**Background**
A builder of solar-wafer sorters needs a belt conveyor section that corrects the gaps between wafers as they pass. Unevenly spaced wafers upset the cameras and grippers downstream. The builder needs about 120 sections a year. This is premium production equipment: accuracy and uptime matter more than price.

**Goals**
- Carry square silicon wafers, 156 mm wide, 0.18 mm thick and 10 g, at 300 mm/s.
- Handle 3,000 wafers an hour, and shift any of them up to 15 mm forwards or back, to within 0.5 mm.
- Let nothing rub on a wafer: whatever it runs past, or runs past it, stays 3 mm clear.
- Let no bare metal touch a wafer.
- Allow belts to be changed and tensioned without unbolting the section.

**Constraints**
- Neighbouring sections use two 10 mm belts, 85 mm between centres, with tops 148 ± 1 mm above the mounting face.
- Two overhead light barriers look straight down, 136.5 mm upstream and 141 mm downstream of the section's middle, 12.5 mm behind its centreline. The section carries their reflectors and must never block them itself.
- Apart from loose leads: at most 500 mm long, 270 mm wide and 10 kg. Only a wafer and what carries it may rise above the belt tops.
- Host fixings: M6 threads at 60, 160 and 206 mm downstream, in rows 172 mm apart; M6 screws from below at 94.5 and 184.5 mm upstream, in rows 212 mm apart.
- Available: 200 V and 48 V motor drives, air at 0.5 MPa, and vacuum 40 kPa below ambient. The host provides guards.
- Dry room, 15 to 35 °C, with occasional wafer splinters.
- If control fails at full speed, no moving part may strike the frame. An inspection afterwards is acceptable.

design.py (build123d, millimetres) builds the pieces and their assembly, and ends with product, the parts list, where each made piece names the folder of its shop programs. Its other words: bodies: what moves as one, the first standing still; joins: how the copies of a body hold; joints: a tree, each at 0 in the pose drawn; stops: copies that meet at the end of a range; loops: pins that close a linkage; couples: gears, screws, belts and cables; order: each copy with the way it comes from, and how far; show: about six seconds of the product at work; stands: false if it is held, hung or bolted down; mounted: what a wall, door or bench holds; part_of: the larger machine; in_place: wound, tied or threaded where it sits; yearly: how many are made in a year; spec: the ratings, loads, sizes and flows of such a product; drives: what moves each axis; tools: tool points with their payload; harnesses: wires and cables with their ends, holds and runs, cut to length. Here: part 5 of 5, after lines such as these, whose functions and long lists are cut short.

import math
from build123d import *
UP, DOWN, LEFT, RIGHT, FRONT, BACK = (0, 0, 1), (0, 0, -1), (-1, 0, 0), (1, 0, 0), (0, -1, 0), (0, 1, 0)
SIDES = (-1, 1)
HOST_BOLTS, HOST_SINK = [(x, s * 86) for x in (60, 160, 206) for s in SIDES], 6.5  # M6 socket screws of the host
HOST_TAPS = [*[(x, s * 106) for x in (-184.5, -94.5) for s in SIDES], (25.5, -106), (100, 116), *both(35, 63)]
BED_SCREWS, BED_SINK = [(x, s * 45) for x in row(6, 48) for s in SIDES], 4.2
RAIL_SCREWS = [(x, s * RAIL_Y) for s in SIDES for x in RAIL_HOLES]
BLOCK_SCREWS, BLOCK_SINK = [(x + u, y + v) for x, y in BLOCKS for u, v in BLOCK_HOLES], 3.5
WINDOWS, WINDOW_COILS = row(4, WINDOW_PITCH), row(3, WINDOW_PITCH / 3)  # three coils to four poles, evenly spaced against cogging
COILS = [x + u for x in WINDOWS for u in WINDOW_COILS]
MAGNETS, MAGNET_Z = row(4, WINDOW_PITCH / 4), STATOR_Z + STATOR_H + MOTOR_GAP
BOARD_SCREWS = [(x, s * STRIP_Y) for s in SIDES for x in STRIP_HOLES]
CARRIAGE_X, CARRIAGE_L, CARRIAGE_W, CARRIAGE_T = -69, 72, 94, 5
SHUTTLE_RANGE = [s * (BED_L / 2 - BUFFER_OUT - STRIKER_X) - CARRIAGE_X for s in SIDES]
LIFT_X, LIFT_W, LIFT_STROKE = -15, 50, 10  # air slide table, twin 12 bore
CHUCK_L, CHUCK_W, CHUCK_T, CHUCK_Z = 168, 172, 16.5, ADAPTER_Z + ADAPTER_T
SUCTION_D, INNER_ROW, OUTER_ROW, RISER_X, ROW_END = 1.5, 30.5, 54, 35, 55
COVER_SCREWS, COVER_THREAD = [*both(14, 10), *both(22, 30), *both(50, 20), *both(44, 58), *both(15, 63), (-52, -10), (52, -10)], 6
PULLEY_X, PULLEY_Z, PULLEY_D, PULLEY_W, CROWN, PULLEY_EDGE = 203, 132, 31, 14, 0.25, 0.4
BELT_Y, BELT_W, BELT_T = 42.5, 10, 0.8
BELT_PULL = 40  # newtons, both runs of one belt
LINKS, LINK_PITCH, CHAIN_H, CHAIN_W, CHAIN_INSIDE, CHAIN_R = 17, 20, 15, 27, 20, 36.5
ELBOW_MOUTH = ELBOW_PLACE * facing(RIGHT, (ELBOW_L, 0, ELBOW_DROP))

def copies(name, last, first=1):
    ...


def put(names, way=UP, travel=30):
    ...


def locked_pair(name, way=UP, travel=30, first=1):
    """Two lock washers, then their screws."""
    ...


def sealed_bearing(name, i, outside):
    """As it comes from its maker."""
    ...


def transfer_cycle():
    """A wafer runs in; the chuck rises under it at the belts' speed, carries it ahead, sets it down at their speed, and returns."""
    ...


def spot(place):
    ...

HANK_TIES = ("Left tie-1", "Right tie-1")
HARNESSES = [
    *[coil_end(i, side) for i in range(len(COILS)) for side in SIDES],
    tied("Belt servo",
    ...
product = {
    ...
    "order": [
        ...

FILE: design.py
        {"group": "stator", "steps": [
            {"put": ["Bed-1"]}, put(copies("Pole core", len(COILS))), put(copies("Coil liner", len(WINDOWS))), *[put(f"@coil {i + 1}") for i in range(len(COILS))],
            put("@phase board"), put("Link board-1"), put("Earth washer-1"), put("Earth screw-1"),
            put("Coil frame-1"), {"put": copies("Lead seal", 2 * len(COILS)), "in_place": "poured"}, {"put": copies("Potting", len(WINDOWS)), "in_place": "poured"},
            put("Outlet plate-1", RIGHT), put(copies("End plate screw", 4, 3), RIGHT),
            put("Lead grommet-1", DOWN), put("Lead clamp-1", DOWN), put("Lead clamp screw-1", DOWN),
            put(copies("Wiring cover", 2)), put(copies("Board screw", len(BOARD_SCREWS)))]},
        put("@stator"), put(copies("Bed screw", len(BED_SCREWS))),
        put(copies("Rail", 2)), put(copies("Rail screw", len(RAIL_SCREWS))),
        put([*copies("Guide block", 4, 3), *copies("Guide end cap", 8, 5)], LEFT, 120), put([*copies("Guide block", 2), *copies("Guide end cap", 4)], LEFT, 90),
        {"group": "mover", "steps": [{"put": ["Carriage-1"]}, put(copies("Magnet", len(MAGNETS)), DOWN), put(copies("Jack screw", 4))]},
        put("@mover"), put(copies("Block screw", len(BLOCK_SCREWS))),
        put("End plate-1"), put(copies("End plate screw", 2), LEFT), put("Buffer-1", RIGHT, 10), put("Buffer-2", LEFT, 10),
        put("Scale bar-1", FRONT), put(copies("Scale bar screw", 2), FRONT), put("Scale tape-1"), put("Scale cover-1"),
        put("Head bracket-1"), *locked_pair("Head bracket"), put("Scale head-1", FRONT), put(copies("Scale head screw", 2), FRONT),
        put("Right striker-1"), *locked_pair("Right striker"),
        {"group": "lift", "steps": [
            {"put": ["Lift bracket-1"]}, put(["Lift body-1", "Lift table-1"], RIGHT), *locked_pair("Lift", LEFT),
            *[put([f"Throttle stud-{i}", f"Throttle-{i}", f"Throttle collar-{i}"], BACK) for i in (1, 2)]]},
        put("@lift"), *locked_pair("Lift bracket"), put("Left striker-1"), *locked_pair("Left striker"),
        put("Chain arm-1", LEFT), *locked_pair("Chain arm", LEFT),
        put(["Chain anchor-1", "Chain tow end-1", "Tie mount-1"]), put([*copies("Chain screw", 4), "Tie mount screw-1"]),
        *[{"put": pair, "in_place": "opened"} for pair in zip(copies("Chain link", LINKS), copies("Chain lid", LINKS))],
        {"group": "servo", "steps": [
            {"put": ["Servo case-1", "Servo shaft-1", "Servo power connector-1", "Servo encoder connector-1"]}, put(copies("Connector screw", 4))]},
        {"group": "drive end", "steps": [
            {"put": ["Drive bracket-1"]}, put("Servo nut-1", LEFT), put("Servo nut-2", RIGHT), put("@servo", BACK, 70), *locked_pair("Servo", BACK, 95),
            put("Servo pulley-1", FRONT), put("Toothed pulley screw-1", LEFT),
            put("Entry reflector arm-1", RIGHT), *locked_pair("Reflector", RIGHT, 60), put("Reflector-1")]},
        put("@drive end", UP, 120), put(copies("Drive bracket washer", 4), DOWN), put(copies("Drive bracket screw", 4), DOWN),
        *[sealed_bearing("Idler bearing", i + 1, SIDES[i // 2]) for i in range(4)],
        *[{"group": f"idler {i}", "steps": [
            {"put": [f"Idler pulley-{i}"]},
            *[put(f"@Idler bearing {k}", outside) for k in (2 * i - 1, 2 * i)], put(f"Idler circlip-{i}", outside),
            put(f"Idler axle-{i}", outside, 40), put(f"Idler washer-{i}", inside)]} for i, outside, inside in ((1, FRONT, BACK), (2, BACK, FRONT))],
        {"group": "idler head", "steps": [{"put": ["Idler head-1"]}, put("@idler 1", FRONT), put("@idler 2", BACK), put(copies("Idler axle screw", 2), DOWN)]},
        {"group": "post", "steps": [{"put": ["Idler post-1"]}, put("Tension pin-1"), put(copies("Tension nut", 2), RIGHT)]},
        put("@post"), put(copies("Post screw", 2), DOWN),
        put("Exit reflector arm-1", BACK), *locked_pair("Reflector", BACK, first=3), put("Reflector-2"),
        put("@idler head"), put(copies("Idler head screw", 4)), put("Tension screw-1", RIGHT),
        {"group": "adapter", "steps": [
            {"put": ["Chuck adapter-1"]}, put("Chuck pin-1"), put(["Vacuum stud-1", "Vacuum elbow-1", "Vacuum collar-1"], DOWN), put("O-ring-1")]},
        {"group": "chuck", "steps": [{"put": ["Chuck-1"]}, put("Chuck gasket-1", DOWN), put("Chuck cover-1", DOWN), put(copies("Cover screw", len(COVER_SCREWS)), DOWN)]},
        put("@adapter"), put("@chuck"), put(copies("Chuck screw", 2), UP, 40),
        *[sealed_bearing("Shaft bearing", i + 1, s) for i, s in enumerate(SIDES)],
        {"group": "shaft", "steps": [
            {"put": ["Drive shaft-1"]}, put("Shaft pulley-1", FRONT, 50), put("Toothed pulley screw-2", DOWN), put("Bearing spacer-1", FRONT, 45),
            *[put(f"@Shaft bearing {i}", way, 40) for i, way in ((1, FRONT), (2, BACK))]]},
        put("@shaft", (-3, 0, 1)), {"put": ["Toothed belt-1"], "in_place": "wound"},  # endless: it hangs on the shaft as that goes in
        put("Drive pulley-1", FRONT), put("Drive pulley-2", BACK), put(copies("Drive pulley screw", 2), DOWN, 12),
        {"put": copies("Flat belt", 2), "in_place": "wound"},  # endless and elastic: rolled on over the pulleys' edges
        put(["Encoder plug-1", "Encoder boot-1", "Power plug-1", "Motor plug-1"]), put("Hose tag-1", FRONT), {"put": [*copies("Chain tie", 2), "Plug tie-1", *HANK_TIES], "in_place": "tied"},
    ],
    "harnesses": HARNESSES,
    "show": transfer_cycle(),
    "spec": {
        "grams": 8800,
        "loads": [{"on": f"{name} pulley-{i + 1}", "newtons": BELT_PULL, "way": way, "at": [-way[0] * PULLEY_X, s * BELT_Y, PULLEY_Z]}
                  for name, way in (("Idler", LEFT), ("Drive", RIGHT)) for i, s in enumerate(SIDES)],
        "wafer": 156,  # square solar wafer
        "mates": [["Chuck-1", "wafer chuck 156", [CARRIAGE_X, 0, CHUCK_Z + CHUCK_T], UP],
                  *[["Base plate-1", "M6", [x, y, 0], DOWN] for x, y in HOST_TAPS[:4]],
                  *[["Base plate-1", f"holes {2 * y}", [x, 0, 0], DOWN] for x, y in HOST_BOLTS if y > 0]],
        "vacuum": ["Chuck-1", "Chuck cover-1", "Chuck adapter-1"], "mbar": 600,
        "bar": 5, "volts": 200, "watts": 130, "rpm": 600, "range_c": [15, 35],
        "work": [{"drive": "shuttle", "by": "motor", "out": "shuttle", "travel": SHUTTLE_RANGE[1] - SHUTTLE_RANGE[0], "newtons": 10, "rated": 20},
                 {"drive": "lift", "by": "fluid", "out": "lift", "travel": LIFT_STROKE, "newtons": 50, "rated": 113}],
        "flows": [{"of": "air", "bar": 0.4, "in": [CARRIAGE_X + ROW_END, INNER_ROW, CHUCK_Z + CHUCK_T - 1],
                   "out": spot(ELBOW_MOUTH * Pos(0, 0, -1)), "bore": 1.2}],  # the 0.4 bar are below ambient
    },
}
